# AC servo set for small machines

**Who and why**
Small machine builders and retrofitters order a servo motor with its matching drive from our web shop, to turn ball screws, belts and gearboxes. Sets come back when a parcel was dropped or the buyer can't get the axis running.

**Targets**
- 50,000 sets a year; shop price €490, works cost under €220
- 1.5 kW at 2,000 rpm; 3,000 rpm top; 21.5 N m peak
- Shaft load 490 N radial at mid-length, 98 N axial; bearing life 20,000 h at 2,000 rpm
- At least 100,000 positions a turn
- Motor no more than 190 mm behind its mounting face
- Drive within 70 wide × 180 high × 180 mm deep
- Set under 10.5 kg
- 30 W of mean braking power with nothing added outside the drive
- 40 °C around motor and drive; motor IP65, drive IP20
- Works after a 0.8 m drop in its carton
- Can be set up without a computer; shows when a dangerous charge remains inside
- IEC 61800-5-1 and IEC 60034-1

**Must fit**
- Machine face: 130 mm square flange, four M8 on a 145 mm circle, 82 mm pilot, 3 mm high
- Couplings and pulleys: shaft 22 h6, its end 55 mm ahead of the mounting face, key 8 × 7 × 36, M6 end thread
- Our cables: MIL-DTL-5015 shell 18 plugs, 4 and 10 ways, at the motor; D-sub 44 and 9 ways and IEEE 1394 6 ways at the drive
- Supply: 200 to 230 V, one or three phases, with a separate control feed
- Cabinet plate: two M5 threads, 152 mm apart in height and 45.5 mm sideways, the lower one on the left

**Maker**
A mid-sized electromechanical works with machining, press, moulding, casting, sheet-metal, winding, board-assembly and paint shops. Forgings, extrusions, sintered parts, springs, rubber and standard components come from regular suppliers.

The designer's answer:

**From torque to iron**

1.5 kW at 2,000 rpm is 1,500 / 209.4 = 7.16 N m, held all day. The peak is three times that. A small fast motor with a 3:1 reducer is the first alternative: it would need only 7.2 N m at peak, but would turn at 9,000 rpm when the shaft makes 3,000. It also adds backlash, a second set of bearings and gears to the cost. I drive the shaft directly with a permanent-magnet motor.

The flange is 130 square, so I make the housing 128 across its flats, with a stator 122 outside and 74 in the bore. With a core 70 long, rated torque asks for 7.16 / (2π × 0.037² × 0.07) = 12 kPa of shear in the air gap, and the peak for 36 kPa. Twelve teeth, each with its own coil, face ten poles. That keeps the end turns short, which helps with the 190 mm length. I expect 0.865 N m/A, so 8.3 A rated and 24.9 A at peak. The crest is 35 A, and I choose a 50 A power module.

With 47 turns a coil I work out 31.7 V a phase at 1,000 rpm. At 3,000 rpm the crest between lines is 31.7 × 3 × 1.732 × 1.414 = 233 V, against a 310 V bus.

The cost aim decides the laminations. The rotor's sheet measures 62.6 over its nibs and comes out of the stator's 74 bore in the same progressive die, so the rotor uses no strip of its own. The magnets sit on ten flats, glued and wrapped in glass tape, with 0.75 left between tape and stator. The rear half of the rotor stack is turned over, which steps its magnets by 3 degrees. Cogging repeats every 6 degrees here, so the two halves oppose each other.

**Holding it together at 110 °C**

The housing has one section all along, so it is a 6063 extrusion, sawn and bored, with the ports for its end screws already in the profile. I shrink it on the stator with 0.18 of interference. Aluminium on steel loses 0.0014 a kelvin, so about 0.05 remains at 110 °C. That still holds about 300 N m. The peak needs under 0.004 of interference, so no set screw is needed if the tolerances of bore and stack together take less than 0.046; they have yet to be set.

The end castings are A380, die cast at this volume, with draft, ribs and cored pockets; only seats, spigots and joint faces are turned. Four M6 screws at 67.5 radius carry the reaction into the front flange: 21.5 / 0.0675 / 4 = 80 N each.

The radial load acts 46 ahead of the front bearing's middle, and the bearings are 98.5 apart. The front one therefore carries 490 × 144.5 / 98.5 = 719 N. A 6205, rated at about 14 kN, gives (14,000 / 719)³ million turns, or some 61,000 h at 2,000 rpm. If I allow 250 N for thrust and spring preload together, the equivalent load is about 900 N, and 31,000 h remain. It is clamped and takes thrust both ways. The 6204 behind it floats against a wave spring.

The shaft is C45, ground on its seats. Counting only the 18 mm core under the keyway, peak torque makes 19 MPa. Bending at the 25 seat makes 15 MPa. Tripled for notches, the two make √(45² + 3 × 57²) = 109 MPa together, against about 250 that C45 bears in endless reversal. The key's flank in the hub sees about 20 MPa.

A 17-bit encoder gives 131,072 positions. Housing and shaft grow differently, by about 11 × 10⁻⁶ × 117 × 70 = 0.09 mm between front bearing and encoder, so the encoder hangs on a flat spring plate that yields endways and sideways but not in rotation.

For IP65 there is an oil seal on a hardened sleeve, O-rings at the cap, the front flange, the rear shield and the encoder cover, and flat gaskets under the sockets. The housing wall is only 4 thick at the rear, and the power socket reaches 13 behind its flange, so it stands on a cast block.

**A narrow drive that has to lose 87 W**

I lay the large boards parallel to the side walls. Parallel to the back plate, even a 70 × 180 drive gives about 66 × 176 = 116 cm² a board, and the power board alone needs 181 cm². Seen from the left there is an air duct, the chassis wall, the power module, the power board, an insulating sheet and the control board, all within 60. The two bus capacitors are 25 tall and stand behind the control board, not under it.

I estimate 57 W of loss at full power, plus the 30 W of braking. Still air won't do. With fins 10 higher, which would use the full 70 width, I get about 0.07 m² × 6 W/m²K × 52 K = 22 W from the fins. So a 40 mm fan draws air over the boards and blows about 14 m³/h up eleven fins behind a sheet cover. The free section beside the resistor is about 900 mm², which makes 4 m/s. With the cabinet's plate I expect 0.6 K/W, so 40 + 0.6 × 87 = 92 °C, and the controller trips at 100 °C.

The chassis is one A380 casting: fins, module seat, board bosses, back plate and earth lug. A sawn heat sink with a bent bracket would need a joint in the heat path and more screws. Case and front cover are PC-ABS mouldings that snap on. The braking resistor lies in the duct, already linked at the terminals, so braking works when the buyer unpacks the set.

The upper fixing screw is reached through a hollow in the case's corner. The lower one lies in an open corner below the duct's wall. There the chassis has a slot open below: the buyer starts the screw, sets the drive down on it and tightens it from underneath with a ball-end key, below a roof that slopes at 24 degrees.

Five digits and five keys do the setting up. The charge lamp is fed from the bus itself and seen through a light pipe, so it burns whatever the control feed does.

**Building and mending it**

The wound stator goes into the hot housing, and the power socket is wired while the rear is open. Its leads keep a loop so that the socket lifts 60 for soldering. The rotor enters with the front flange, then come rear shield and encoder. The oil seal goes in after them, from outside, so it can be changed without opening the motor.

In the drive the large boards, fan and resistor go on the chassis from the sides, and the case follows. Fan and resistor have keyed latching plugs, so either can be changed without soldering; the fan will wear out first. The encoder's lead makes a full turn inside its cover, so that the cover comes off before the plug. For the parcel, the 48 g capacitors get a bead of silicone as well as their solder.

**Against the brief**

- Power and torque: the current allows them, but the flux at peak in the teeth and in the yoke, 5 at its thinnest, has to be worked out before release. The power socket's pins are rated 23 A, so the 24.9 A peak is for short bursts only. Copper loss is about 3 × 8.3² × 0.245 × 1.3 = 66 W when hot; the winding's temperature at 40 °C is to be tested.
- 3,000 rpm: to be tested under load, on three phases and on one. At full power on one phase of 200 V, 50 Hz, some 1,650 W for 8 ms takes 13 J from the 940 µF of the capacitors, and the bus falls from 283 to about 229 V, below the motor's 233 V. So the controller weakens the motor's field there. I estimate 1.8 mH across the slots and 0.8 across the gap for two coils in series, so 1.3 mH a phase, or 2.04 ohm at 250 Hz. With 5% kept back for the switches, the bus gives 229 × 0.95 / 1.732 = 126 V a phase at the crest. The 7.8 A crest for torque puts 16 V across the inductance, which leaves √(126² − 16²) = 125 V for the 137 V of motor and copper. That takes (137 − 125) / 2.04 = 5.9 A against the field, and √(7.8² + 5.9²) = 9.8 A in all, or 6.9 A rms. It stays under the rated 8.3 A, and the copper under its 66 W; even with 1.0 mH it would be 7.6 A.
- Supply: three phases and the control feed have their terminals. On one phase at full power, refilling 940 µF by 54 V in 2 ms takes 25 A, or some 6 A rms a capacitor. That is more than cans of this size are usually rated for, so before release larger ones must be chosen and room found for them.
- Shaft loads and bearing life: met by calculation, 31,000 h with thrust and preload; grease life is to be tested.
- Positions: met, 131,072.
- Motor length: met, 167.5 mm.
- Drive: met, 60.2 × 162 × 159 mm over labels and terminal cover.
- Mass: met, 9.2 kg.
- Braking at 40 °C: 92 °C by estimate, to be tested. It counts on a metal cabinet plate and a running fan; the drive stops if the fan does.
- IP65, IP20, the drop and both standards: to be tested. The carton and its padding aren't designed yet. I keep 6.4 mm along boards and 5.5 mm through air between live copper and anything that can be touched.
- Setting up: met, with the digits and keys. Charge warning: the lamp burns until the bus has run down; whether it can still be seen near 60 V is to be tested.
- Interfaces: met, though the 13 mm heads of M8 cap screws pass the motor's barrel with only 0.5 to spare at nominal size, so the barrel must be eased there for the extrusion's tolerance. Machines bored 110 for a 130 flange will need a centring ring on the 82 pilot.
- Cost: not costed; a priced parts list must show under €220 before release. The shared lamination die, the one-piece chassis, the extruded housing and the snapped case serve it.

Two hazards and one trade-off remain. There is no safe torque off. An emergency stop brakes the motor through the controller and drops an outside contactor. As modelled, the contactor too hangs on the controller, so a fault there could leave the motor driving from the mains with a hand in the machine. The wiring sheet in the box, still to be drawn up, must have a second contact of the button open the contactor's coil circuit directly. The control feed branches off ahead of the contactor, so the motor still brakes. Shorted at 3,000 rpm it would drive 134 / 2.06 = 65 A at the crest through the 50 A module, yet the modelled stop does short it. The controller must instead hold it to the rated 8.3 A and brake into the resistor. That is at most 7.16 × 314 = 2,250 W, which 40 ohm takes at 300 V; how heavy a load the resistor can stop is to be tested. But the capacitors, which braking may charge to as much as their rated 400 V, then still hold up to 0.5 × 0.00094 × 400² = 75 J, and a faulty controller could put that into the shaft and hurt a hand. Before release the drive must get a two-channel safe torque off to IEC 61800-5-2 that blocks the power module without the controller, a fixed time after the stop, so that the motor can brake first. Its circuit, its inputs and the proof that no single fault defeats it have to be worked out; the model below doesn't have it. Nor is there a holding brake: a hanging load drops once the torque is off, so the shop must tell buyers to fit a brake on such an axis. And the lower fixing screw is awkward, the price of keeping everything inside the case's width.

design.py (build123d, millimetres) builds the pieces and their assembly, and ends with product, the parts list, where each made piece names the folder of its shop programs. Its other words: bodies: what moves as one, the first standing still; joins: how the copies of a body hold; joints: a tree, each at 0 in the pose drawn; cables: drawn only; order: each copy with the way it comes from, and how far; show: about six seconds of the product at work; stands: false if it is held, hung or bolted down; mounted: what a wall, door or bench holds; in_place: wound, tied or threaded where it sits; yearly: how many are made in a year; spec: the ratings, loads, sizes and flows of such a product; drives: what moves each axis; tools: tool points with their payload. Part 1 of 3:

FILE: design.py
"""AC servo set: a 1.5 kW, 2000 rpm motor with a 130 flange, and its drive."""

import math
from functools import cache

from build123d import *


# ---- Motor. z runs rearward from the mounting face, y is up. ----
FLANGE, FLANGE_T, FLANGE_R = 130, 14, 13
BOLT_CIRCLE, BOLT_HOLE = 145, 9  # the 130 servo flange: four M8
TIE_AT, TIE_D, TIE_HOLE, TIE_SINK, TIE_SINK_DEPTH = (56.5, 37), 6, 6.6, 11, 6.5
PILOT, PILOT_H = 82, 3
PILOT_GROOVE, PILOT_GROOVE_DEPTH = (28, 38), 1
MOTOR_L = 167.5
DRAFT_OUT, DRAFT_IN, CAST_STOCK, CAST_R = 1.5, 3, 0.5, 1  # die castings
LEAD_IN = 0.5  # on seats and spigots
FLANGE_WALL, FLANGE_WEB, FLANGE_RIB, FLANGE_RIBS, FLANGE_RIM, BOLT_SEAT = 4.5, 4, 3, 8, 2.2, 6
FRONT_SPIGOT, REAR_SPIGOT, SPIGOT_WALL, SPIGOT_PLAY, FLANGE_RIB_TOP = 8, 6, 2.7, 0.03, 16
SPIGOT_GROOVE, SPIGOT_GROOVE_Z, HOUSING_MOUTH = (2, 1.15), 18, (1.5, 0.5)  # the front O-ring seals in the bore, behind a shallow lead-in
CAP_BACK, CAP_SCREW_R, CAP_THREAD, CAP_THROAT, CAP_NOSE = 8, 35.5, 7, 44, 51.8
CAP_NIP = 0.3  # the cap stands off the flange, so that its nose clamps a bearing 0.12 under size as well
CAP_FACE = CAP_BACK - CAP_NIP
SEAL_D, SEAL_W, SEAL_Z = 47, 7, -2  # DIN 3760 30 x 47 x 7
FRONT_BEARING, FRONT_BEARING_Z = (25, 33.6, 52, 15), 11  # 6205-2Z C3: bore, inner ring, outside, width
REAR_BEARING, REAR_BEARING_Z = (20, 28.6, 47, 14), 110  # 6204-2Z C3
FRONT_SHOULDER = FRONT_BEARING_Z + FRONT_BEARING[3]
FRONT_SEAT = FRONT_BEARING[2] - 0.02  # N7
HUB_WALL, HUB_LIP, FLOAT_PLAY = 4, 3, 0.02
WAVE_GAP, WAVE_FITTED, WAVE_T = 1.5, 1.7, 0.5
REAR_SHOULDER = REAR_BEARING_Z + REAR_BEARING[3] + WAVE_GAP

HOUSING, HOUSING_END, SIDE_W, BARREL, EDGE_R = 128, 127, 85, 131, 2
GROOVE_FROM, GROOVE_W, GROOVE_PITCH, GROOVE_R = 12.5, 6.5, 9.5, 0.8
GROOVES = (3, 2)  # above and below the plain band of a side
TIE_PORT, TIE_THREAD, VOID_D = 5, 15, 8
REAR_BORE, ORING_CORD, ORING_CHAMFER = 120, 1.5, 2.1
ORING_FITTED = ORING_CHAMFER * (2 - math.sqrt(2))  # the cord in its three-cornered groove: 18% squeeze
LEAD_HOLE, LEAD_HOLE_Z, EARTH_AT = 14, 113, (9.6, 105)
NAMEPLATE, NAMEPLATE_Z = (30, 16), 79

SHIELD_T, SHIELD_HOLE, SHIELD_HUB_Z = 5, 22, 109
SHIELD_END = HOUSING_END + SHIELD_T
COVER_BORE, COVER_WALL, COVER_RIM, COVER_EAR_T, COVER_EAR_D = 78, 3, 89, 5, 11
COVER_SCREW_R, COVER_THREAD, COVER_PAD_Y, COVER_REGISTER = 48, 8.2, 45, 2
COVER_ORING, COVER_CORD, COVER_GROOVE = 81, 2, (2.8, 1.5)

SOCKET, SOCKET_T, SOCKET_SCREWS, SOCKET_CORNER = 35, 3.2, 27, 3  # MIL-DTL-5015 shell 18
SOCKET_THREAD, SOCKET_H, SOCKET_BACK, SOCKET_BACK_L, CUP_L, SOCKET_HOLE = 28.6, 14, 27, 9, 4, 28
BLOCK_H, BLOCK_BORE, BLOCK_Z, BLOCK_DRAFT = 19.4, 30, 109.5, 1.1
GASKET_T, GASKET_FITTED, SOCKET_SCREW_THREAD = 1, 0.8, 5
BLOCK_Y = HOUSING / 2 + GASKET_FITTED
POWER_SOCKET_Y = BLOCK_Y + BLOCK_H + GASKET_FITTED
ENCODER_SOCKET_Z = MOTOR_L - SOCKET / 2
POWER_PIN_R = 5

SHAFT_D, SHAFT_OUT, SHAFT_STEP, SHAFT_THREAD = 22, 55, -5, (6, 20)
KEY_W, KEY_H, KEY_L, KEYWAY_DEPTH, KEY_ANGLE = 8, 7, 36, 4, -12  # DIN 6885
SLEEVE_D, SLEEVE_L = 30, FRONT_BEARING_Z - SHAFT_STEP
SLEEVE_BORE = 24
BEARING_GRIP, SLEEVE_GRIP, CORE_GRIP, KEY_GRIP = 0.012, 0.04, 0.04, 0.02  # interference
CORE_SEAT, COLLAR_D, COLLAR_T, FRONT_ABUTMENT, REAR_ABUTMENT, TAIL_D = 36, 40, 2.5, 31, 26, 16
CORE_KEY_W, CORE_KEY_DEPTH = 5, 2
TAPER_Z, TAPER_L, TAPER_D, TAPER_THREAD = 136, 10, (9, 8), (4, 10)  # 1:10

CORE_Z, SHEET_T, SHEETS = 33, 0.5, 140
CORE_L = SHEETS * SHEET_T
CORE_END = CORE_Z + CORE_L
STATOR_D, STATOR_BORE, TEETH, TOOTH_W, SLOT_MOUTH = 122, 74, 12, 13, 3
TOOTH_TIP, TOOTH_ROOT, PEG_R, PEG_HOLE = 38.5, 54, 56.3, 2.5  # along a tooth
STATOR_NOTCH, STATOR_NOTCH_AT = (2.6, 6), (20, -58.5)  # clocks the sheets in the stack, and the stack to the lead hole
STATOR_GRIP = 0.18  # shrink fit: aluminium on steel loses 0.0014 a kelvin, so 0.05 is left at 110 C, good for 300 N m
LINER_T, LINER_OVER, SADDLE_H, SADDLE_R = 0.25, 1, 2.5, 1.5
TOOTH_CAP_H, TOOTH_CAP_LIP, TOOTH_CAP_PEG, COIL_END_AT, WIRE_D = 10.5, 1.3, 2, (49, 4), 0.9
TURNS = 47  # two coils in series: 31.7 V a phase at 1000 rpm, 0.49 ohm between leads
WINDING_BOARD, WINDING_LEAD_R, WINDING_LEAD_PITCH, WINDING_LEAD_HOLE = (80, 118), 44, 6, 1.8
POLES, SKEW, MAGNET_SEAT, MAGNET_W, MAGNET_T, MAGNET_EDGE = 10, 3, 29, 17.4, 7, 2.4
NIB, ROTOR_HOLE, ROTOR_HOLE_R, WRAP_T = (1.2, 1), 6, 23.5, 0.25
ROTOR_RING_D, ROTOR_RING_T = 65, 3

ENCODER_D, ENCODER_L, ENCODER_SCREW_R, ENCODER_HUB, ENCODER_HEAD_Z = 48, 17, 20, 14, 150
PLATE_T, PLATE_SCREW_R, PLATE_POST_H, PLATE_THREAD, ENCODER_FOOT = 0.3, 30, 3.7, 6.5, (6, 0.7)
PLATE_BEAM, PLATE_WINDOW, PLATE_SPANS, PLATE_PAD, PLATE_HOLE = 1, 4.5, (45, 35), 7, 18
ENCODER_Z = SHIELD_END + PLATE_POST_H + PLATE_T
ENCODER_BOARD_Z = ENCODER_Z + ENCODER_L + 2

# ---- Drive. x runs to the right, y rearward from its face, z up. ----
WIDTH, DEPTH, HEIGHT, SEAM = 60, 155, 162, 26
WALL, DRAFT, CASE_DRAFT, CASE_EDGE_R = 2, 1, 0.5, 0.8
INSIDE_R = WALL / 2  # where the walls of case and front cover meet
CASE_LEFT, CASE_END, CASE_ROOF = 1, 150.5, 2.3
SCOOP_AXIS, SCOOP_R, SCOOP_FROM, SCOOP_FULL = (60.5, 164), 16, 76, 122  # the fixing screw's 10 washer passes
VENT_FROM, VENT_PITCH, VENT_W, VENTS = 46.5, 4.5, 2.2, 22
VENT_LEFT, VENT_RIGHT, VENT_SHORT, VENTS_LONG = (16.5, 25.5), (29.5, 49), 43, 10
GRILLE_FROM, GRILLE_PITCH, GRILLE_W, GRILLE_BARS = 125.5, 6, 3, 4
GRILLE_ROWS = [(5, 43), (48.5, 79.5), (85, 116), (121.5, 143.5)]
LATCH_SLOTS, LATCH_SLOT_Z = (31, 39), (146, 156)
HOOK_SLOT, SIDE_HOOK_Y, SIDE_HOOK_Z, SIDE_HOOK_W = 3, 31.5, (26.5, 135.5), 14
END_HOOK_Y, END_HOOK_X, END_HOOK_W = 37.5, {"top": 29, "bottom": 42}, 19
HOOK_T, HOOK_BARB = 1.6, 0.7
CATCH_X, CATCH_Y, CATCH_BARB = (4, 11), (84, 104), 0.8
RATING_LABEL, RATING_AT, WARNING_LABEL, WARNING_AT, LABEL_T = (61, 41), (81, 82), (53, 22), (81, 30), 0.2
CAUTION_SIDE, CAUTION_AT = 8, [(37, 22.5), (37, 4.5)]

PANEL_Y, PANEL_Z, FASCIA_T = 3, 131, 1
FASCIA, FASCIA_Z = (56.8, 29), 146
FASCIA_GATE, GATE_RELIEF = (16, 136), 6  # on its back, over a hole in the front cover
DISPLAY, DISPLAY_Z, DISPLAY_DEPTH, DIGITS, DIGIT_PITCH = (30, 9.2), 153.2, 6.3, 5, 5.8
LAMP, LAMP_AT = (4, 2.2), (9, 153.2)
LED, LED_Y, PIPE_HOLE, PIPE_COLLAR = (4, 2, 5), 24, 4.8, (9.6, 1.5)  # the charge lamp stands on the supply board, behind a light pipe
BUTTON, BUTTON_PROUD, BUTTON_PITCH, BUTTON_ROW, BUTTON_PLAY = (11.8, 6.2), 1.2, (16, 8.2), 144, 0.2
BUTTONS = [(WIDTH / 2 + i * BUTTON_PITCH[0], BUTTON_ROW - k * BUTTON_PITCH[1]) for i, k in ((-1, 0), (0, 0), (1, 0), (0, 1), (1, 1))]
BUTTON_FLANGE, BUTTON_FLOAT, SWITCH_H = 0.8, 0.3, 2.5
DISPLAY_BOARD_Y = PANEL_Y + FASCIA_T + WALL + BUTTON_FLANGE + BUTTON_FLOAT + SWITCH_H
DISPLAY_BOARD, DISPLAY_SCREWS = (4, 55.8, 130.5, 157.7), [(7.5, 135), (51.8, 153.5)]
BAY_RIGHT, BAY_Z, BAY_FRAME = 27.4, (12.9, 127.6), 2
BAY_FLOOR = 8
NOTCH = (22.6, 11)
RECESS, RECESS_DEPTH, RECESS_FLOOR = (36, 55.5, 29.5, 126), 3, 1.5
DSUB_Y, DSUB_H = RECESS_DEPTH + RECESS_FLOOR, 12.5
CN1_Z, CN1_SCREWS, CN1_SHELL = 96.5, 47.04, 38.4  # D-sub shell B, 44 ways
CN2_Z, CN2_SCREWS, CN2_SHELL = 49.8, 24.99, 16.3  # D-sub shell E, 9 ways
DSUB_SHELL_W, DSUB_SHELL_H, POST_THREAD, POST_H = 7.9, 6.1, 2.85, 4.8  # jack posts 4-40 UNC
CN3_Z, CN3 = 12.8, (7, 12.6)  # IEEE 1394, 6 ways
TERMINALS, TERMINAL_PITCH, TERMINAL_TOP, TERMINAL_X, TERMINAL_Y = 12, 8.5, 118.25, 18.5, 5
TERMINAL_Z = [TERMINAL_TOP - k * TERMINAL_PITCH for k in range(TERMINALS)]
LID, LID_FRONT, LID_T, LID_EDGE_R, LID_RIBS, LID_RIB = (0.6, 27, 13.5, 127), -4, 1.9, 0.5, 4, 1.2
LID_LEG, LID_BARB, LID_LEAD_IN, LID_RETURN = 1.5, 0.6, 30, 35  # the ramps in degrees from the way it goes on
STRIP_X, STRIP_NOSE, STRIP_BACK, STRIP_LEDGE, STRIP_STOP = (11, 27), 0.4, 18, 3, 2
LINK_T, LINK_LEG, LINK_REACH, LINK_H, LINK_BRIDGE = 0.8, 6, 6, 6.8, 2
LUG, LUG_Y, EARTH_X, EARTH_Z, EARTH_WASHERS = (0.5, 22, 0, 10.5), (3, 9), (6, 18), 5, ((8.4, 0.8), (7, 1))
TAB_Z, FIXINGS, FIXING_HOLE = 150, [(53, 157), (7.5, 5)], 5.5  # M5, 152 apart
NICHE_FROM, NICHE_ROOF, NICHE_WALL, NICHE_SLOPE = 127, (146, 11), 2.2, 24  # the drive is set down on the lower screw, which lies in an open corner and is tightened from below with a ball-end key

BASE_X, BASE_Y, BASE_Z, BACK_Y = (15.5, 18.5), 26.7, (2.5, 159.5), 150.7
CHASSIS_LEFT, FRONT_WALL_T, LUG_ARM_X, CATCH_DRAFT = 0.5, 2.6, 8.7, 4
# The fan draws air through the case and blows 14 m3/h up the fins at 4 m/s. With the back plate that is 0.6 K/W: 57 W of loss and 30 W of braking make 92 C in a 40 C cabinet
FIN_TIP, FIN_ROOT, FIN_DRAFT, FIN_FROM, FIN_PITCH, FINS, FIN_TOP = 1.8, 2.6, 2.2, 36.5, 7.5, 11, 145
FIN_FOOT, FIN_STEP = 22, 3  # each fin starts higher than the one ahead of it, so that all share the air
SEAT_X, MODULE, MODULE_AT, MODULE_SCREWS, MODULE_STAND, PASTE_T = 19, (34, 85, 6.2), (66.5, 66), 78, 10, 0.1
MODULE_ROWS, POWER_PINS, CONTROL_PINS, MODULE_PIN_HOLES = 38, (12, 7.5), (22, 2.54), (2.3, 1)
FAN, FAN_T, FAN_AT, FAN_SCREWS, FAN_PORT, FAN_PEG = 40, 20, (128.5, 26), 32, 36, 3.1
RESISTOR, RESISTOR_AT, RESISTOR_SCREWS, RESISTOR_EAR = (30, 90, 11), (132, 103), 100, 2
SIDE_COVER, SIDE_X, SIDE_T, SIDE_SCREWS = (29.2, 150.6, 2, 160), 0.5, 1.2, [(38, 13), (38, 152.5), (143, 53), (143, 152.5)]
DIMPLE, DIMPLE_H, OUTLET, OUTLET_Z, OUTLETS = 6, 2, (4.5, 24), 133, 15
SIDE_SEAT = SIDE_X + SIDE_T + DIMPLE_H
BOSS_D, BOSS_THREAD, PAD_H = 6.5, 7.5, 3
BOARD_T, SPACERS, FILM_T, SUPPLY_STAND = 1.6, (16, 6), 0.5, 6
POWER_X = SEAT_X + MODULE_STAND
SUPPLY_X = POWER_X + BOARD_T + SUPPLY_STAND
FILM_X = POWER_X + BOARD_T + SPACERS[0]
CONTROL_X = FILM_X + FILM_T + SPACERS[1]
DSUB_X = CONTROL_X - DSUB_H / 2
POWER_BOARD, CONTROL_BOARD, SUPPLY_BOARD = (11, 149.5, 5, 150), (DSUB_Y + 0.2, 104, 4.5, 127), (20, 104, 127, 157)
BOARD_STEP, FAN_NOTCH = (20, 127), (FAN_AT[0] - FAN / 2 - 1, FAN_AT[1] + FAN / 2 + 1)
SPACER_AT, REAR_SCREWS = [(y, z) for y in (32.5, 99) for z in (10, 122)], [(143.5, 93), (143.5, 143)]
CAPACITOR, CAPACITOR_AT, CAPACITOR_PITCH = (40, 25), [(128.5, 70), (128.5, 116)], 10
TERMINAL_PIN_Y, HEAVY_PIN_HOLE, DSUB_PEG_IN = 15, 2, 4.94
HEADER, HEADER_AT, HEADER_SOCKET_H = (33, 5), (74, 122), 5
FEED_HEADER, RAIL_HEADER, SUPPLY_HEADER_Z = (23.5, 4, 5.08), (101, 6, 2.54), 139  # y, pins and pitch of the supply board's two headers
HEADER_PIN, HEADER_PIN_HOLE = (0.64, 0.64), 1
FAN_PLUG_AT, RESISTOR_PLUG_AT, RIBBON_AT, DISPLAY_RIBBON_AT = (114, 144), (75, 12.5), (24, 114), (44, 135)
FAN_PLUG, FAN_PLUG_H, FAN_WAYS = (10, 6.4), (7.6, 11), (3, 2.5, 0.9)  # JST XA: outline; height of socket and plug; pins, pitch and hole
RESISTOR_PLUG, RESISTOR_PLUG_H, RESISTOR_WAYS = (13.7, 7.4), (9.7, 16.5), (2, 7.92, 1.7)  # JST VH, its middle pin left out

# ---- Places. The motor is bolted on by its flange, whose lower edge is at z = 0; the drive hangs on a cabinet's back plate. ----
MOTOR = Location(Plane((0, 0, FLANGE / 2), x_dir=(-1, 0, 0), z_dir=(0, 1, 0)))
ROTOR = MOTOR * Rot(0, 0, KEY_ANGLE)
DRIVE = Pos(228, -158, 79) * Rot(0, 0, 6)


def polar(r, angle):
    return r * math.cos(math.radians(angle)), r * math.sin(math.radians(angle))


def turn(point, angle):
    return polar(math.hypot(*point), math.degrees(math.atan2(point[1], point[0])) + angle)


def lean(depth, angle):
    return depth * math.tan(math.radians(angle))


def pin_row(count, pitch):
    return [((count - 1) / 2 - k) * pitch for k in range(count)]


def about(centre, size, more=0):
    """The limits of a rectangle of that size round a centre."""
    return centre[0] - size[0] / 2 - more, centre[0] + size[0] / 2 + more, centre[1] - size[1] / 2 - more, centre[1] + size[1] / 2 + more


BOLTS = [polar(BOLT_CIRCLE / 2, 45 + 90 * k) for k in range(4)]
TIES = [turn(TIE_AT, 90 * k) for k in range(4)]
CAP_SCREWS = [polar(CAP_SCREW_R, 90 * k) for k in range(4)]
COVER_SCREWS = [polar(COVER_SCREW_R, 45 + 90 * k) for k in range(4)]
PLATE_SCREWS = [(s * PLATE_SCREW_R, 0) for s in (1, -1)]
ENCODER_SCREWS = [(0, s * ENCODER_SCREW_R) for s in (1, -1)]
SOCKET_HOLES = [(i * SOCKET_SCREWS / 2, k * SOCKET_SCREWS / 2) for i in (1, -1) for k in (1, -1)]
TOOTH_ANGLES = [(k + 0.5) * 360 / TEETH for k in range(TEETH)]
COIL_ENDS = [[turn((COIL_END_AT[0], s * COIL_END_AT[1]), a) for s in (-1, 1)] for a in TOOTH_ANGLES]
WINDING_LEADS = [(k * WINDING_LEAD_PITCH, WINDING_LEAD_R) for k in (-1, 0, 1)]
MODULE_HOLES = [(MODULE_AT[0], MODULE_AT[1] + s * MODULE_SCREWS / 2) for s in (1, -1)]
FAN_HOLES, FAN_PEGS = ([(FAN_AT[0] + s * FAN_SCREWS / 2, FAN_AT[1] + s * k * FAN_SCREWS / 2) for s in (1, -1)] for k in (1, -1))
RESISTOR_HOLES = [(RESISTOR_AT[0], RESISTOR_AT[1] + s * RESISTOR_SCREWS / 2) for s in (1, -1)]
MODULE_POWER_Y = [y for k, y in enumerate(pin_row(*POWER_PINS)) if k != 4]  # two phases pass through the gap, from their sensors
MODULE_CONTROL_Y = [y for k, y in enumerate(pin_row(*CONTROL_PINS)) if k < 13 or k % 3 != 1]  # gaps part the three floating supplies
POWER_LEGS, CONTROL_LEGS = ([(MODULE_AT[0] + s * MODULE_ROWS / 2, MODULE_AT[1] + y) for y in row] for s, row in ((-1, MODULE_POWER_Y), (1, MODULE_CONTROL_Y)))
TERMINAL_PINS = [(TERMINAL_PIN_Y, z) for z in TERMINAL_Z]
CAPACITOR_PINS = [[(y + along, z) for along in pin_row(2, CAPACITOR_PITCH)] for y, z in CAPACITOR_AT]
RESISTOR_PINS, FAN_PINS = ([(at[0] + y, at[1]) for y in pin_row(*ways[:2])] for at, ways in ((RESISTOR_PLUG_AT, RESISTOR_WAYS), (FAN_PLUG_AT, FAN_WAYS)))
FEED_PINS, RAIL_PINS = ([(y, SUPPLY_HEADER_Z - z) for z in pin_row(count, pitch)] for y, count, pitch in (FEED_HEADER, RAIL_HEADER))
PLUG_WINDOW = about(RESISTOR_PLUG_AT, (RESISTOR_PLUG[0] + 4, RESISTOR_PLUG[1]), 1)
POSTS = [z + s * pitch / 2 for z, pitch in ((CN1_Z, CN1_SCREWS), (CN2_Z, CN2_SCREWS)) for s in (1, -1)]


# ---- Sketches and simple bodies ----
def level(z):
    return Plane.XY.offset(z)


def front(y):
    """The plane of x and z at y; it faces the viewer."""
    return Plane.XZ.offset(-y)


def side(x):
    """The plane of y and z at x; it faces right."""
    return Plane.YZ.offset(x)


def outline(plane, points):
    with BuildSketch(plane) as sketch:
        area = sum(a[0] * b[1] - a[1] * b[0] for a, b in zip(points, [*points[1:], points[0]]))
        Polygon(*(points if area > 0 else points[::-1]), align=None)
    return sketch.sketch


def section(points, rounded=()):
    """A half section of (radius, z) points, to be revolved about z; the points whose indices are in rounded get a casting's radius."""
    with BuildSketch(Plane.XZ) as sketch:
        add(outline(Plane.XY, points))
        if rounded:
            fillet([v for v in sketch.vertices() if any(math.dist((v.X, v.Y), points[k]) < 0.001 for k in rounded)], CAST_R)
    return sketch.sketch


def ring_section(bore, outside, z0, z1):
    return section([(bore / 2, z0), (outside / 2, z0), (outside / 2, z1), (bore / 2, z1)])


def panels(plane, limits, r=0):
    """Rectangles, each given by (a0, a1, b0, b1) in the plane."""
    with BuildSketch(plane) as sketch:
        for a0, a1, b0, b1 in limits:
            with Locations(((a0 + a1) / 2, (b0 + b1) / 2)):
                RectangleRounded(a1 - a0, b1 - b0, r) if r else Rectangle(a1 - a0, b1 - b0)
    return sketch.sketch


def panel(plane, limits, r=0):
    return panels(plane, [limits], r)


def discs(plane, centres, d):
    with BuildSketch(plane) as sketch:
        with Locations(*centres):
            Circle(d / 2)
    return sketch.sketch


def tapered(plane, sketch, depth, angle):
    """A sketch in the plane, extruded by depth (either way), that narrows by angle on every side."""
    pull = plane.z_dir * math.copysign(1, depth)
    with BuildPart() as block:
        extrude(sketch, abs(depth), dir=pull)
        draft(block.faces().filter_by(plane, reverse=True), Plane(plane.origin, z_dir=pull), angle)
    return block.part


def drafted(plane, limits, depth, angle, r=0):
    return tapered(plane, panel(plane, limits, r), depth, angle)


def cones(plane, centres, d, depth, angle):
    """Round bosses or cores, d across at the plane, that narrow by angle over depth (either way)."""
    with BuildPart() as pin:
        revolve(section([(0, 0), (d / 2, 0), (d / 2 - lean(abs(depth), angle), depth), (0, depth)]), Axis.Z)
    return [plane.location * Pos(*at) * pin.part for at in centres]


def ridges(body):
    """The edges at which a body's faces meet in an outside corner."""
    def outside(edge):
        first, second = (face.normal_at(edge @ 0.5) for face in body.faces() if edge in face.edges())
        return (first - second).length > 0.2 and not body.is_inside(edge @ 0.5 + 0.05 * (first - second))
    return body.edges().filter_by(outside)


def tapped(plane, centres, d, pitch, depth):
    """Blind tapped holes that go into the plane's back, drilled 2 pitches deeper than the thread."""
    core, bottom = (d - pitch) / 2, depth + 2 * pitch
    with BuildPart() as hole:
        revolve(section([(0, 0), (d / 2, 0), (d / 2, -depth), (core, -depth), (core, -bottom), (0, -bottom - lean(core, 20))]), Axis.Z)
    return [plane.location * Pos(*at) * hole.part for at in centres]


# ---- Motor: castings and housing ----
def bore_core(steps):
    """The core of a stepped bore that is turned afterwards: (radius, from, to) for each step, as finished."""
    points = [p for r, z0, z1 in steps for p in ((r - CAST_STOCK / 2, z0), (r - CAST_STOCK / 2 - lean(abs(z1 - z0), 10 / math.sqrt(abs(z1 - z0))), z1))]
    return section([(0, points[0][1]), *points, (0, points[-1][1])])


def front_flange_casting():
    hub, spigot, seat = FRONT_BEARING[2] / 2 + HUB_WALL, (STATOR_D - SPIGOT_PLAY) / 2, FRONT_SEAT / 2
    web, rim, end = CAP_BACK + FLANGE_WEB, spigot - SPIGOT_WALL, FRONT_SHOULDER + HUB_LIP
    step, top, s = PILOT / 2 + FLANGE_WEB, FLANGE_T + FRONT_SPIGOT, CAST_STOCK
    with BuildPart() as casting:
        add(drafted(level(-s), about((0, 0), (FLANGE, FLANGE), lean(s, DRAFT_OUT)), FLANGE_T + 2 * s, DRAFT_OUT, FLANGE_R))
        add(cones(level(FLANGE_T), [(0, 0)], 2 * (spigot + s + 0.2), FRONT_SPIGOT, DRAFT_IN))
        # Cored from behind, with a hub, ribs and pockets in the corners
        add(cones(level(web), [(0, 0)], 2 * (hub + 2), end - web, 0))
        revolve(section([(hub, end), (hub + lean(end - web, DRAFT_IN), web), (step, web), (step + lean(web - FLANGE_WALL, DRAFT_IN), FLANGE_WALL), (rim - lean(top - FLANGE_WALL, DRAFT_IN - 1), FLANGE_WALL), (rim, top), (rim, end)], range(1, 5)), Axis.Z, mode=Mode.SUBTRACT)
        with BuildSketch(level(FLANGE_T + s), mode=Mode.PRIVATE) as pockets:
            RectangleRounded(FLANGE - 2 * FLANGE_RIM, FLANGE - 2 * FLANGE_RIM, FLANGE_R - FLANGE_RIM)
            Circle(STATOR_D / 2 + 2, mode=Mode.SUBTRACT)
            add(discs(Plane.XY, TIES, TIE_SINK + 2), mode=Mode.SUBTRACT)
        for pocket in pockets.sketch.faces():
            add(tapered(level(FLANGE_T + s), pocket.fillet_2d(1.3, [v for v in pocket.vertices() if min(abs(v.X), abs(v.Y)) < FLANGE / 2 - FLANGE_R - 1]), BOLT_SEAT - FLANGE_T - s, DRAFT_IN + 1), mode=Mode.SUBTRACT)
        with PolarLocations(0, FLANGE_RIBS, 180 / FLANGE_RIBS):
            add(drafted(level(FLANGE_WALL - 1), (hub - 2, rim + 1.5, -FLANGE_RIB / 2 - 0.3, FLANGE_RIB / 2 + 0.3), FLANGE_RIB_TOP - FLANGE_WALL + 1, DRAFT_IN))
        revolve(bore_core([(PILOT / 2, -s, CAP_BACK - s), (seat, CAP_BACK - s, FRONT_SHOULDER - s), (seat - HUB_LIP, FRONT_SHOULDER - s, end)]), Axis.Z, mode=Mode.SUBTRACT)
        for centres, steps in ((BOLTS, [(BOLT_HOLE / 2, -s, BOLT_SEAT)]), (TIES, [(TIE_SINK / 2, -s, TIE_SINK_DEPTH - s), (TIE_HOLE / 2, TIE_SINK_DEPTH - s, FLANGE_T + s)])):
            with BuildPart(mode=Mode.PRIVATE) as pin:
                revolve(bore_core(steps), Axis.Z)
            with Locations(*centres):
                add(pin.part, mode=Mode.SUBTRACT)
    return casting.part


def make_front_flange():
    spigot, seat, top, end, c = (STATOR_D - SPIGOT_PLAY) / 2, FRONT_SEAT / 2, FLANGE_T + FRONT_SPIGOT, FRONT_SHOULDER + HUB_LIP, LEAD_IN
    with BuildPart() as flange:
        add(front_flange_casting())
        revolve(section([(spigot, FLANGE_T), (FLANGE, FLANGE_T), (FLANGE, top + c), (spigot - 2 * c, top + c), (spigot, top - c)]), Axis.Z, mode=Mode.SUBTRACT)
        revolve(ring_section(2 * (spigot - SPIGOT_GROOVE[1]), STATOR_D + 1, SPIGOT_GROOVE_Z, SPIGOT_GROOVE_Z + SPIGOT_GROOVE[0]), Axis.Z, mode=Mode.SUBTRACT)
        revolve(section([(0, -1), (FLANGE, -1), (FLANGE, 0), (PILOT / 2 + c, 0), (PILOT / 2, c), (PILOT / 2, CAP_BACK), (seat + c, CAP_BACK), (seat, CAP_BACK + c), (seat, FRONT_SHOULDER), (seat - HUB_LIP, FRONT_SHOULDER), (seat - HUB_LIP, end), (0, end)]), Axis.Z, mode=Mode.SUBTRACT)
        with Locations(*BOLTS):
            add(revolved_hole(BOLT_HOLE, FLANGE_T, c), mode=Mode.SUBTRACT)
        extrude(discs(Plane.XY, TIES, TIE_HOLE), FLANGE_T, mode=Mode.SUBTRACT)
        extrude(discs(Plane.XY, TIES, TIE_SINK), TIE_SINK_DEPTH, mode=Mode.SUBTRACT)
        extrude(discs(level(CAP_BACK), CAP_SCREWS, 3.4), FLANGE_WEB, mode=Mode.SUBTRACT)
    return flange.part


def revolved_hole(d, depth, mouth):
    with BuildPart() as hole:
        revolve(section([(0, 0), (d / 2 + mouth, 0), (d / 2, mouth), (d / 2, depth), (0, depth)]), Axis.Z)
    return hole.part


def bearing_cap_casting():
    outside, seal, face, s = PILOT / 2, SEAL_D / 2, -PILOT_H, CAST_STOCK
    inner, outer, floor, back, nose = *PILOT_GROOVE, face + PILOT_GROOVE_DEPTH, CAP_FACE + s, FRONT_BEARING_Z + s
    with BuildPart() as casting:
        revolve(section([(0, face), (inner, face), (inner + 1, floor), (outer - 2, floor), (outer, face), (outside + 1.5 * s, face), (outside + s / 2, back), (CAP_NOSE / 2 + s, back), (CAP_NOSE / 2 + s / 2, nose), (0, nose)]), Axis.Z)
        revolve(bore_core([(seal, face, SEAL_Z + SEAL_W - s), (CAP_THROAT / 2, SEAL_Z + SEAL_W - s, nose)]), Axis.Z, mode=Mode.SUBTRACT)
        # Four pockets between the screw bosses
        with BuildSketch(level(back), mode=Mode.PRIVATE) as pockets:
            Circle(outside - 3)
            Circle(seal + 4, mode=Mode.SUBTRACT)
            with PolarLocations(CAP_SCREW_R - 3, 4):
                Rectangle(16, 7, mode=Mode.SUBTRACT)
            fillet(pockets.vertices(), 2)
        for pocket in pockets.sketch.faces():
            with BuildPart(mode=Mode.SUBTRACT) as core:
                add(tapered(level(back), pocket, floor + 3 - back, DRAFT_IN + 1))
                fillet(core.faces().sort_by(Axis.Z)[0].edges(), CAST_R)
    return casting.part


def make_bearing_cap():
    """Clamps the front bearing, carries the oil seal and stands out as the pilot."""
    outside, seal, nose, face, c = (PILOT - SPIGOT_PLAY) / 2, SEAL_D / 2, CAP_NOSE / 2, -PILOT_H, LEAD_IN
    with BuildPart() as cap:
        add(bearing_cap_casting())
        revolve(section([(seal + 2 * c, face - c), (outside - 2 * c, face - c), (outside, face + c), (outside, CAP_BACK - ORING_CHAMFER), (outside - ORING_CHAMFER + CAP_NIP, CAP_FACE), (nose, CAP_FACE), (nose, FRONT_BEARING_Z - c), (nose - c, FRONT_BEARING_Z),
                         (CAP_THROAT / 2, FRONT_BEARING_Z), (CAP_THROAT / 2, SEAL_Z + SEAL_W), (seal, SEAL_Z + SEAL_W), (seal, face + c)]), Axis.Z, mode=Mode.INTERSECT)
        add(tapped(level(CAP_FACE), CAP_SCREWS, 3, 0.5, CAP_THREAD), mode=Mode.SUBTRACT)
    return cap.part


def body_outline(plane):
    """Round barrel with four flat sides; the corners are left free for the mounting bolts."""
    with BuildSketch(plane) as sketch:
        Circle(BARREL / 2)
        Rectangle(HOUSING, HOUSING, mode=Mode.INTERSECT)
        for a in (0, 90):
            Rectangle(HOUSING, SIDE_W, rotation=a)
        fillet(sketch.vertices(), EDGE_R)
    return sketch.sketch


@cache
def housing_profile():
    """The extruded section without its bore."""
    spans = [(way * (GROOVE_FROM + GROOVE_W / 2 + k * GROOVE_PITCH)) for way, count in zip((-1, 1), GROOVES) for k in range(count)]
    with BuildSketch() as grooves:
        with Locations(*[(s * HOUSING / 2, s * y) for y in spans for s in (1, -1)]):
            Rectangle(HOUSING / 4, GROOVE_W)
        Circle(HOUSING / 2 - 0.7, mode=Mode.SUBTRACT)
    with BuildSketch() as profile:
        add(body_outline(Plane.XY))
        add(grooves.sketch, mode=Mode.SUBTRACT)
        edges = [abs(y) + s * GROOVE_W / 2 for y in spans for s in (1, -1)]
        fillet([v for v in profile.vertices() if any(abs(abs(v.Y) - y) < 0.01 for y in edges)], GROOVE_R)
        with Locations(*TIES):  # screw ports
            Circle(TIE_PORT / 2, mode=Mode.SUBTRACT)
        with Locations(*[(-x, y) for x, y in TIES[1::2]]):  # voids for an even wall
            Circle(VOID_D / 2 - 0.5, mode=Mode.SUBTRACT)
    return profile.sketch


ROOF = Plane((0, HOUSING / 2, 0), x_dir=(-1, 0, 0), z_dir=(0, 1, 0))  # the housing's top: -x and z
BLOCK_SCREWS = [(x, BLOCK_Z + z) for x, z in SOCKET_HOLES]


def make_housing():
    ahead, behind, c, (long, wide) = STATOR_D / 2, REAR_BORE / 2, ORING_CHAMFER, HOUSING_MOUTH
    with BuildPart() as housing:
        extrude(level(FLANGE_T) * housing_profile(), HOUSING_END - FLANGE_T)
        revolve(section([(0, FLANGE_T), (ahead + wide, FLANGE_T), (ahead, FLANGE_T + long), (ahead, CORE_END), (behind, CORE_END), (behind, HOUSING_END - c), (behind + c, HOUSING_END), (0, HOUSING_END)]), Axis.Z, mode=Mode.SUBTRACT)
        for z in (FLANGE_T, HOUSING_END - TIE_THREAD):
            extrude(discs(level(z), TIES, TIE_D), TIE_THREAD, mode=Mode.SUBTRACT)
        extrude(discs(ROOF, [(0, LEAD_HOLE_Z)], LEAD_HOLE), -8, mode=Mode.SUBTRACT)
        extrude(discs(ROOF, [*BLOCK_SCREWS, EARTH_AT], 3), -8, mode=Mode.SUBTRACT)
    return housing.part


def rear_shield_casting():
    spigot, seat, register, s = REAR_BORE / 2, REAR_BEARING[2] / 2, COVER_BORE / 2 - 0.2, CAST_STOCK
    hub, rim = seat + HUB_WALL + s, spigot - SPIGOT_WALL
    face, nose, groove, (wide, deep) = HOUSING_END - s, HOUSING_END - REAR_SPIGOT, (COVER_ORING + COVER_CORD) / 2, COVER_GROOVE
    with BuildPart() as casting:
        add(tapered(level(face), body_outline(level(face)), SHIELD_END - face, 2 * DRAFT_OUT))
        add(cones(level(face), [(0, 0)], 2 * (spigot + s + 0.2), nose - face, DRAFT_IN + 1))
        add(cones(level(face), [(0, 0)], 2 * (hub + 2), SHIELD_HUB_Z - face, 0))
        revolve(section([(hub - lean(HOUSING_END - SHIELD_HUB_Z, DRAFT_IN), SHIELD_HUB_Z), (hub, HOUSING_END), (rim - lean(REAR_SPIGOT, DRAFT_IN + 1), HOUSING_END), (rim, nose), (rim, SHIELD_HUB_Z)], (1, 2)), Axis.Z, mode=Mode.SUBTRACT)
        add(cones(level(HOUSING_END), COVER_SCREWS, 9, -7, DRAFT_IN + 1))
        revolve(section([(register - 2.7, SHIELD_END), (register, SHIELD_END), (register - 0.3, SHIELD_END + COVER_REGISTER), (register - 2.4, SHIELD_END + COVER_REGISTER)]), Axis.Z)
        add(cones(level(SHIELD_END), PLATE_SCREWS, 8, PLATE_POST_H, 2 * DRAFT_IN))
        revolve(section([(groove - wide / 2 - 0.1, SHIELD_END), (groove - wide / 2 + 0.1, SHIELD_END - deep), (groove + wide / 2 - 0.1, SHIELD_END - deep), (groove + wide / 2 + 0.1, SHIELD_END)]), Axis.Z, mode=Mode.SUBTRACT)
        revolve(bore_core([(seat, SHIELD_HUB_Z, REAR_SHOULDER - s), (SHIELD_HOLE / 2, REAR_SHOULDER - s, SHIELD_END)]), Axis.Z, mode=Mode.SUBTRACT)
    return casting.part


def make_rear_shield():
    spigot, seat, nose, c = (REAR_BORE - SPIGOT_PLAY) / 2, (REAR_BEARING[2] + FLOAT_PLAY) / 2, HOUSING_END - REAR_SPIGOT, LEAD_IN
    with BuildPart() as shield:
        add(rear_shield_casting())
        revolve(section([(spigot, HOUSING_END), (FLANGE, HOUSING_END), (FLANGE, nose - c), (spigot - 2 * c, nose - c), (spigot, nose + c)]), Axis.Z, mode=Mode.SUBTRACT)
        revolve(section([(0, SHIELD_HUB_Z), (seat + c, SHIELD_HUB_Z), (seat, SHIELD_HUB_Z + c), (seat, REAR_SHOULDER), (SHIELD_HOLE / 2, REAR_SHOULDER), (SHIELD_HOLE / 2, SHIELD_END), (0, SHIELD_END)]), Axis.Z, mode=Mode.SUBTRACT)
        extrude(discs(level(HOUSING_END), TIES, TIE_HOLE), SHIELD_T, mode=Mode.SUBTRACT)
        add(tapped(level(SHIELD_END), COVER_SCREWS, 4, 0.7, COVER_THREAD), mode=Mode.SUBTRACT)
        add(tapped(level(SHIELD_END + PLATE_POST_H), PLATE_SCREWS, 3, 0.5, PLATE_THREAD), mode=Mode.SUBTRACT)
    return shield.part


COVER_PAD = Plane((0, COVER_PAD_Y, ENCODER_SOCKET_Z), x_dir=(-1, 0, 0), z_dir=(0, 1, 0))


def encoder_cover_casting(stock=0):
    """The cup before its socket seat is cut; stock stands on the pad."""
    deep, bore = MOTOR_L - SHIELD_END, COVER_BORE / 2
    with BuildPart() as cover:
        add(cones(level(SHIELD_END), [(0, 0)], COVER_BORE + 2 * COVER_WALL, deep, DRAFT_OUT))
        fillet(cover.edges().sort_by(Axis.Z)[-1], 3)
        add(cones(level(SHIELD_END), [(0, 0)], COVER_RIM, COVER_EAR_T, DRAFT_IN))
        with PolarLocations(0, 4, 45):
            add(drafted(level(SHIELD_END), (bore - 6, COVER_SCREW_R + COVER_EAR_D / 2, -COVER_EAR_D / 2, COVER_EAR_D / 2), COVER_EAR_T, DRAFT_IN, COVER_EAR_D / 2 - 0.5))
        wide, slope = SOCKET / 2, lean(deep, DRAFT_OUT)
        loft([panel(level(SHIELD_END), (-wide - slope, wide + slope, bore - 12, COVER_PAD_Y + (stock and stock + slope))), panel(level(MOTOR_L), (-wide, wide, bore - 12, COVER_PAD_Y + stock))], ruled=True)
        with BuildPart(mode=Mode.SUBTRACT) as room:
            add(cones(level(SHIELD_END), [(0, 0)], COVER_BORE, deep - COVER_WALL, DRAFT_OUT + 0.3))
            fillet(room.edges().sort_by(Axis.Z)[-1], 1.5)
        add(cones(level(SHIELD_END), COVER_SCREWS, 5.1, COVER_EAR_T, DRAFT_IN + 1), mode=Mode.SUBTRACT)
    return cover.part


def make_encoder_cover():
    with BuildPart() as cover:
        add(encoder_cover_casting())
        extrude(discs(COVER_PAD, [(0, 0)], SOCKET_HOLE), -12, mode=Mode.SUBTRACT)
        add(tapped(COVER_PAD, SOCKET_HOLES, 3, 0.5, SOCKET_SCREW_THREAD), mode=Mode.SUBTRACT)
    return cover.part


def socket_outline(plane):
    with BuildSketch(plane) as sketch:
        Rectangle(SOCKET, SOCKET)
        chamfer(sketch.vertices(), SOCKET_CORNER - 1)
    return sketch.sketch


def make_connector_block():
    with BuildPart() as block:
        add(tapered(level(BLOCK_H), socket_outline(level(BLOCK_H)), -BLOCK_H, -BLOCK_DRAFT))
        add(cones(Plane.XY, [(0, 0)], BLOCK_BORE + 0.5, BLOCK_H, 2.1), mode=Mode.SUBTRACT)
        extrude(discs(Plane.XY, SOCKET_HOLES, 3.4), BLOCK_H, mode=Mode.SUBTRACT)
    return block.part


def make_socket_gasket():
    with BuildPart() as gasket:
        extrude(socket_outline(Plane.XY), GASKET_T)
        extrude(discs(Plane.XY, [(0, 0)], SOCKET_HOLE), GASKET_T, mode=Mode.SUBTRACT)
        extrude(discs(Plane.XY, SOCKET_HOLES, 3.2), GASKET_T, mode=Mode.SUBTRACT)
    return gasket.part


# ---- Motor: rotor ----
def shaft_profile():
    """(radius, z) from the drive end to the encoder taper."""
    sleeve, front_seat, rear_seat, core = (SLEEVE_BORE + SLEEVE_GRIP) / 2, (FRONT_BEARING[0] + BEARING_GRIP) / 2, (REAR_BEARING[0] + BEARING_GRIP) / 2, (CORE_SEAT + CORE_GRIP) / 2
    collar, ring_end, rear_end, c = CORE_Z - ROTOR_RING_T, CORE_END + ROTOR_RING_T, REAR_BEARING_Z + REAR_BEARING[3] + 1, LEAD_IN
    return [(SHAFT_D / 2 - c, -SHAFT_OUT), (SHAFT_D / 2, c - SHAFT_OUT), (SHAFT_D / 2, SHAFT_STEP), (sleeve - c, SHAFT_STEP), (sleeve, SHAFT_STEP + c), (sleeve, FRONT_BEARING_Z - c), (front_seat, FRONT_BEARING_Z), (front_seat, FRONT_SHOULDER),
            (FRONT_ABUTMENT / 2, FRONT_SHOULDER), (FRONT_ABUTMENT / 2, collar - COLLAR_T), (COLLAR_D / 2, collar - COLLAR_T), (COLLAR_D / 2, collar), (core, collar), (core, ring_end), (core - c, ring_end + c),
            (REAR_ABUTMENT / 2, ring_end + c), (REAR_ABUTMENT / 2, REAR_BEARING_Z), (rear_seat, REAR_BEARING_Z), (rear_seat, rear_end - c), (rear_seat - c, rear_end),
            (TAIL_D / 2, rear_end), (TAIL_D / 2, TAPER_Z - 2), (TAPER_D[0] / 2, TAPER_Z - 2), (TAPER_D[0] / 2, TAPER_Z), (TAPER_D[1] / 2, TAPER_Z + TAPER_L)]


SHAFT_END = TAPER_Z + TAPER_L
CENTRES = (9, 5)  # mouths of the 60 degree centres, DIN 332


def key_outline(plane, width=KEY_W, over=0):
    with BuildSketch(plane) as sketch:
        with Locations((0, KEY_L - SHAFT_OUT - KEY_W / 2)):
            Circle(width / 2)
        add(panel(Plane.XY, (-width / 2, width / 2, -SHAFT_OUT - over, KEY_L - SHAFT_OUT - KEY_W / 2)))
    return sketch.sketch


def make_shaft():
    with BuildPart() as shaft:
        revolve(section([(0, -SHAFT_OUT), *shaft_profile(), (0, SHAFT_END)]), Axis.Z)
        for end, (d, depth), pitch, mouth in zip((Plane((0, 0, -SHAFT_OUT), z_dir=(0, 0, -1)), level(SHAFT_END)), (SHAFT_THREAD, TAPER_THREAD), (1, 0.7), CENTRES):
            add(tapped(end, [(0, 0)], d, pitch, depth), mode=Mode.SUBTRACT)
            add(cones(end, [(0, 0)], mouth, -mouth * 0.7, 30), mode=Mode.SUBTRACT)
        extrude(key_outline(side(SHAFT_D / 2 - KEYWAY_DEPTH), KEY_W - KEY_GRIP, 1), KEY_H, mode=Mode.SUBTRACT)
        # The laminations' tabs run in a keyway
        extrude(panel(side(CORE_SEAT / 2 - CORE_KEY_DEPTH), (-CORE_KEY_W / 2, CORE_KEY_W / 2, FRONT_SHOULDER, REAR_BEARING_Z)), COLLAR_D / 4, mode=Mode.SUBTRACT)
    return shaft.part


def sleeve_profiles():
    """(radius, z) along the outside, with a lead-in for the seal's lip, and along the bore."""
    outside, bore, c = SLEEVE_D / 2, SLEEVE_BORE / 2, 2 * LEAD_IN
    return [(outside - LEAD_IN, 0), (outside, c), (outside, SLEEVE_L)], [(bore, 0), (bore, SLEEVE_L - c), (bore + c, SLEEVE_L)]


def make_seal_sleeve():
    """The hardened track of the oil seal; it holds the front bearing against the shaft's shoulder."""
    outside, bore = sleeve_profiles()
    with BuildPart() as sleeve:
        revolve(section(outside + bore[::-1]), Axis.Z)
    return sleeve.part


def make_key():
    with BuildPart() as key:
        extrude(key_outline(side(SHAFT_D / 2 - KEYWAY_DEPTH)), KEY_H)
        chamfer(key.faces().sort_by(Axis.X)[-1].edges(), 0.3)
    return key.part


POLE_ANGLES = [SKEW / 2 + k * 360 / POLES for k in range(POLES)]
ROTOR_HOLES = [polar(ROTOR_HOLE_R, 180 / POLES + k * 360 / POLES) for k in range(POLES)]


def rotor_rim():
    """Ten flats for the magnets, with a locating nib at each corner."""
    corner, half = MAGNET_SEAT / math.cos(math.pi / POLES), NIB[0] / 2
    foot = corner - lean(half, 180 / POLES)
    return [turn(p, a + 180 / POLES) for a in POLE_ANGLES for p in ((foot, -half), (foot + NIB[1], -half), (foot + NIB[1], half), (foot, half))]


def rotor_bore():
    with BuildSketch() as bore:
        Circle(CORE_SEAT / 2)
        add(panel(Plane.XY, (CORE_SEAT / 2 - CORE_KEY_DEPTH + 0.3, CORE_SEAT, 0.05 - CORE_KEY_W / 2, CORE_KEY_W / 2 - 0.05)), mode=Mode.SUBTRACT)
    return bore.sketch


def make_rotor_lamination():  # the rear half of the stack is turned over, which staggers its magnets
    """Blanked out of the middle of the stator's sheet, in the same die."""
    with BuildPart() as sheet:
        extrude(outline(Plane.XY, rotor_rim()), SHEET_T)
        extrude(rotor_bore(), SHEET_T, mode=Mode.SUBTRACT)
        extrude(discs(Plane.XY, ROTOR_HOLES, ROTOR_HOLE), SHEET_T, mode=Mode.SUBTRACT)
    return sheet.part


def make_rotor_ring():  # closes the stack, stops the magnets and takes the balancing drill
    bore, outside, c = CORE_SEAT / 2, ROTOR_RING_D / 2, LEAD_IN
    with BuildPart() as ring:
        revolve(section([(bore + c, 0), (outside, 0), (outside, ROTOR_RING_T), (bore, ROTOR_RING_T), (bore, c)]), Axis.Z)
    return ring.part


def make_magnet():
    half, edge = MAGNET_W / 2, MAGNET_SEAT + MAGNET_EDGE
    with BuildPart() as magnet:
        with BuildSketch():
            with BuildLine():
                Polyline((edge, half), (MAGNET_SEAT, half), (MAGNET_SEAT, -half), (edge, -half))
                ThreePointArc((edge, -half), (MAGNET_SEAT + MAGNET_T, 0), (edge, half))
            make_face()
        extrude(amount=CORE_L / 2)
    return magnet.part


# ---- Motor: stator ----
def slot_points(inset=0):
    """One side of the slot that lies on +x, from its mouth to the yoke."""
    half = 180 / TEETH
    tip, flank, root = TOOTH_TIP + inset, TOOTH_W / 2 + inset, TOOTH_ROOT - inset
    mouth = tip * math.tan(math.radians(half)) - SLOT_MOUTH / 2 / math.cos(math.radians(half))
    return [turn(p, half) for p in ((tip, -mouth), (tip, -flank), (root, -flank))] + [(root / math.cos(math.radians(half)), 0)]


def slot_outline():
    upper = [(STATOR_BORE / 2 - 1, SLOT_MOUTH / 2), *slot_points()]
    return upper + [(x, -y) for x, y in upper[-2::-1]]


STATOR_PEGS = [polar(PEG_R, a) for a in TOOTH_ANGLES]


def make_stator_lamination():
    with BuildPart() as sheet:
        with BuildSketch():
            Circle((STATOR_D + STATOR_GRIP) / 2)
            Circle(STATOR_BORE / 2, mode=Mode.SUBTRACT)
            with PolarLocations(0, TEETH):
                add(outline(Plane.XY, slot_outline()), mode=Mode.SUBTRACT)
            with Locations(*STATOR_PEGS):
                Circle(PEG_HOLE / 2, mode=Mode.SUBTRACT)
            add(panel(Plane.XY, about(STATOR_NOTCH_AT, STATOR_NOTCH)), mode=Mode.SUBTRACT)
        extrude(amount=SHEET_T)
    return sheet.part


def make_slot_liner():
    outer, inner = [points + [(x, -y) for x, y in points[-2::-1]] for points in (slot_points(), slot_points(LINER_T))]
    with BuildPart() as liner:
        extrude(outline(level(-LINER_OVER), outer + inner[::-1]), CORE_L + 2 * LINER_OVER)
    return liner.part

def make_tooth_cap():  # carries the coil over the end of a tooth that lies on +x
    with BuildPart() as cap:
        with BuildSketch(side(TOOTH_TIP - 0.5)) as saddle:
            Rectangle(TOOTH_W, SADDLE_H, align=(Align.CENTER, Align.MIN))
            fillet(saddle.vertices().group_by(Axis.Y)[-1], SADDLE_R)
        extrude(amount=TOOTH_ROOT - TOOTH_TIP + 1)
        add(drafted(Plane.XY, (TOOTH_TIP - TOOTH_CAP_LIP, TOOTH_TIP, -8, 8), 7, DRAFT))
        add(drafted(Plane.XY, (TOOTH_ROOT, TOOTH_ROOT + 1.8, -11, 11), TOOTH_CAP_H, DRAFT))
        add(cones(Plane.XY, [(PEG_R, 0)], 3.4, TOOTH_CAP_H, DRAFT))
        add(cones(level(TOOTH_CAP_H), [(PEG_R, 0)], TOOTH_CAP_PEG, 2.4, DRAFT))
        add(cones(Plane.XY, [(PEG_R, 0)], PEG_HOLE - 0.08, -3, DRAFT))
    return cap.part


def make_coil():  # wound on a tooth that lies on +x, with both ends drawn up to the winding board
    window, first, last = (TOOTH_W + 2 * LINER_T, CORE_L + 2 * SADDLE_H), TOOTH_TIP + 0.4, TOOTH_ROOT - 0.4
    build = [lean(x, 180 / TEETH) - 0.4 - window[0] / 2 for x in (first, last)]
    with BuildPart() as coil:
        loft([panel(side(x), about((0, CORE_L / 2), window, t), SADDLE_R + t) for x, t in zip((first, last), build)], ruled=True)
        extrude(panel(side(first), about((0, CORE_L / 2), window), SADDLE_R), last - first, mode=Mode.SUBTRACT)
        extrude(discs(level(CORE_L + SADDLE_H + 1), [(COIL_END_AT[0], s * COIL_END_AT[1]) for s in (1, -1)], WIRE_D), TOOTH_CAP_H - SADDLE_H + BOARD_T)
    return coil.part


def make_winding_board():  # joins the coils in star, two paths a phase
    with BuildPart() as board:
        revolve(ring_section(*WINDING_BOARD, 0, BOARD_T), Axis.Z)
        extrude(discs(Plane.XY, STATOR_PEGS, TOOTH_CAP_PEG + 0.1), BOARD_T, mode=Mode.SUBTRACT)
        extrude(discs(Plane.XY, [end for ends in COIL_ENDS for end in ends], WIRE_D + 0.15), BOARD_T, mode=Mode.SUBTRACT)
        extrude(discs(Plane.XY, WINDING_LEADS, WINDING_LEAD_HOLE), BOARD_T, mode=Mode.SUBTRACT)
    return board.part


def make_spring_plate():
    """A flat gimbal. Each screw holds the middle of a thin beam, so the encoder follows the shaft endways and sideways (under 100 N/mm) and cannot turn."""
    x, y = PLATE_SCREW_R - PLATE_BEAM / 2, ENCODER_SCREW_R - PLATE_BEAM / 2
    windows = [about((0, s * (y - PLATE_WINDOW / 2)), (PLATE_SPANS[0], PLATE_WINDOW)) for s in (1, -1)] + [about((s * (x - PLATE_WINDOW / 2), 0), (PLATE_WINDOW, PLATE_SPANS[1])) for s in (1, -1)]
    with BuildPart() as plate:
        with BuildSketch() as blank:
            RectangleRounded(2 * (x + PLATE_BEAM), 2 * (y + PLATE_BEAM), 2)
            add(panels(Plane.XY, windows, 1), mode=Mode.SUBTRACT)
            add(discs(Plane.XY, PLATE_SCREWS + ENCODER_SCREWS, PLATE_PAD))
            fillet([v for v in blank.vertices() if any(math.dist((v.X, v.Y), at) < PLATE_PAD / 2 + 0.01 for at in PLATE_SCREWS + ENCODER_SCREWS)], 0.8)
            Circle(PLATE_HOLE / 2, mode=Mode.SUBTRACT)
        extrude(amount=PLATE_T)
        extrude(discs(Plane.XY, PLATE_SCREWS + ENCODER_SCREWS, 3.2), PLATE_T, mode=Mode.SUBTRACT)
    return plate.part


def make_label(size, r):
    with BuildPart() as label:
        extrude(panel(Plane.XY, about((0, 0), size), r), LABEL_T)
    return label.part


def make_nameplate():
    return make_label(NAMEPLATE, 1)


# ---- Motor: bought parts ----
def make_ring(bore, outside, width):
    with BuildPart() as ring:
        revolve(ring_section(bore, outside, 0, width), Axis.Z)
    return ring.part


def ball_track(bearing, play=0):
    """The room that the balls run through; they dip into the inner ring's raceway."""
    ball = 0.3 * (bearing[2] - bearing[0])
    return discs(Plane.XZ, [(bearing[1] / 2 + 0.36 * ball, bearing[3] / 2)], ball + play)


def make_inner_ring(bearing):
    with BuildPart() as ring:
        revolve(ring_section(bearing[0], bearing[1], 0, bearing[3]), Axis.Z)
        revolve(ball_track(bearing, 0.1), Axis.Z, mode=Mode.SUBTRACT)
    return ring.part


def make_outer_ring(bearing):
    with BuildPart() as ring:
        revolve(ring_section(bearing[1] + 0.4, bearing[2], 0, bearing[3]), Axis.Z)
        revolve(ball_track(bearing), Axis.Z)
        for z in (0, bearing[3] - 0.3):  # the shields lie under the rings' faces
            revolve(ring_section(bearing[1], bearing[2] - 8, z, z + 0.3), Axis.Z, mode=Mode.SUBTRACT)
    return ring.part


def make_oil_seal():
    lip, case = SLEEVE_D / 2, SEAL_D / 2
    with BuildPart() as seal:
        revolve(section([(case, 0), (case, SEAL_W), (case - 1.5, SEAL_W), (case - 1.5, 1.5), (lip + 3, 1.5), (lip + 2.5, 5.5), (lip + 0.8, 5.5), (lip, 4.5), (lip, 4), (lip + 1, 1.5), (lip + 0.3, 0)]), Axis.Z)
    return seal.part


def make_o_ring(bore, cord):
    with BuildPart() as ring:
        Torus((bore + cord) / 2, cord / 2)
    return ring.part


def make_wave_spring():
    outside, rise = REAR_BEARING[2] / 2 - 0.3, (WAVE_FITTED - WAVE_T) / 2
    wave = [(x * outside / 4, rise * (1 + math.cos(x * math.pi / 2))) for x in range(-5, 6)]
    with BuildPart() as spring:
        extrude(outline(Plane.XZ, wave + [(x, z + WAVE_T) for x, z in wave[::-1]]), outside + 1, both=True)
        revolve(ring_section(2 * outside - 7, 2 * outside, -1, 3), Axis.Z, mode=Mode.INTERSECT)
    return spring.part


POWER_CONTACTS = [polar(POWER_PIN_R, 90 * k) for k in range(4)]
ENCODER_CONTACTS = [(0, 0), *[polar(7, 90 + 40 * k) for k in range(9)]]


def make_socket(contacts, pin):
    with BuildPart() as socket:
        extrude(socket_outline(Plane.XY), SOCKET_T)
        extrude(discs(Plane.XY, SOCKET_HOLES, 3.2), SOCKET_T, mode=Mode.SUBTRACT)
        top, r = SOCKET_T + SOCKET_H, SOCKET_THREAD / 2
        crests = [(r - 0.5 * (k % 2), top - 1 - 0.7 * k) for k in range(15)]
        revolve(section([(0, -SOCKET_BACK_L), (SOCKET_BACK / 2, -SOCKET_BACK_L), (SOCKET_BACK / 2, SOCKET_T), (r - 0.6, SOCKET_T), (r - 0.6, crests[-1][1] - 0.7), *crests[::-1],
                         (r - 0.8, top), (r - 2.2, top), (r - 2.2, SOCKET_T), (0, SOCKET_T)]), Axis.Z)
        extrude(panel(level(SOCKET_T), (-1.2, 1.2, r - 3.4, r - 2)), SOCKET_H - 1)  # polarising key
        extrude(discs(level(-SOCKET_BACK_L - CUP_L), contacts, pin), SOCKET_BACK_L + CUP_L + top - 3)
    return socket.part


def make_earth_tag():
    with BuildPart() as tag:
        revolve(ring_section(3.2, 6, 0, 0.8), Axis.Z)
        extrude(panel(Plane.XY, (-5, -2, -1.5, 1.5)), 0.8)
        extrude(panel(Plane.XY, (-5, -4.2, -1.5, 1.5)), 3)
    return tag.part


def make_encoder_body():  # it stands on two feet, so that the spring plate bends freely both ways
    with BuildPart() as body:
        extrude(discs(Plane.XY, ENCODER_SCREWS, ENCODER_FOOT[0]), ENCODER_FOOT[1])
        revolve(section([(ENCODER_HUB / 2 + 0.05, ENCODER_FOOT[1]), (ENCODER_D / 2, ENCODER_FOOT[1]), (ENCODER_D / 2, ENCODER_L), (ENCODER_D / 2 - 4, ENCODER_L), (ENCODER_D / 2 - 4, 11), (ENCODER_HUB / 2 + 0.05, 11)]), Axis.Z)
        extrude(discs(level(ENCODER_L), [polar(ENCODER_D / 2 - 2, 30 + 120 * k) for k in range(3)], 3.6), ENCODER_BOARD_Z - ENCODER_Z - ENCODER_L)
        extrude(discs(Plane.XY, ENCODER_SCREWS, 3), 7, mode=Mode.SUBTRACT)
    return body.part
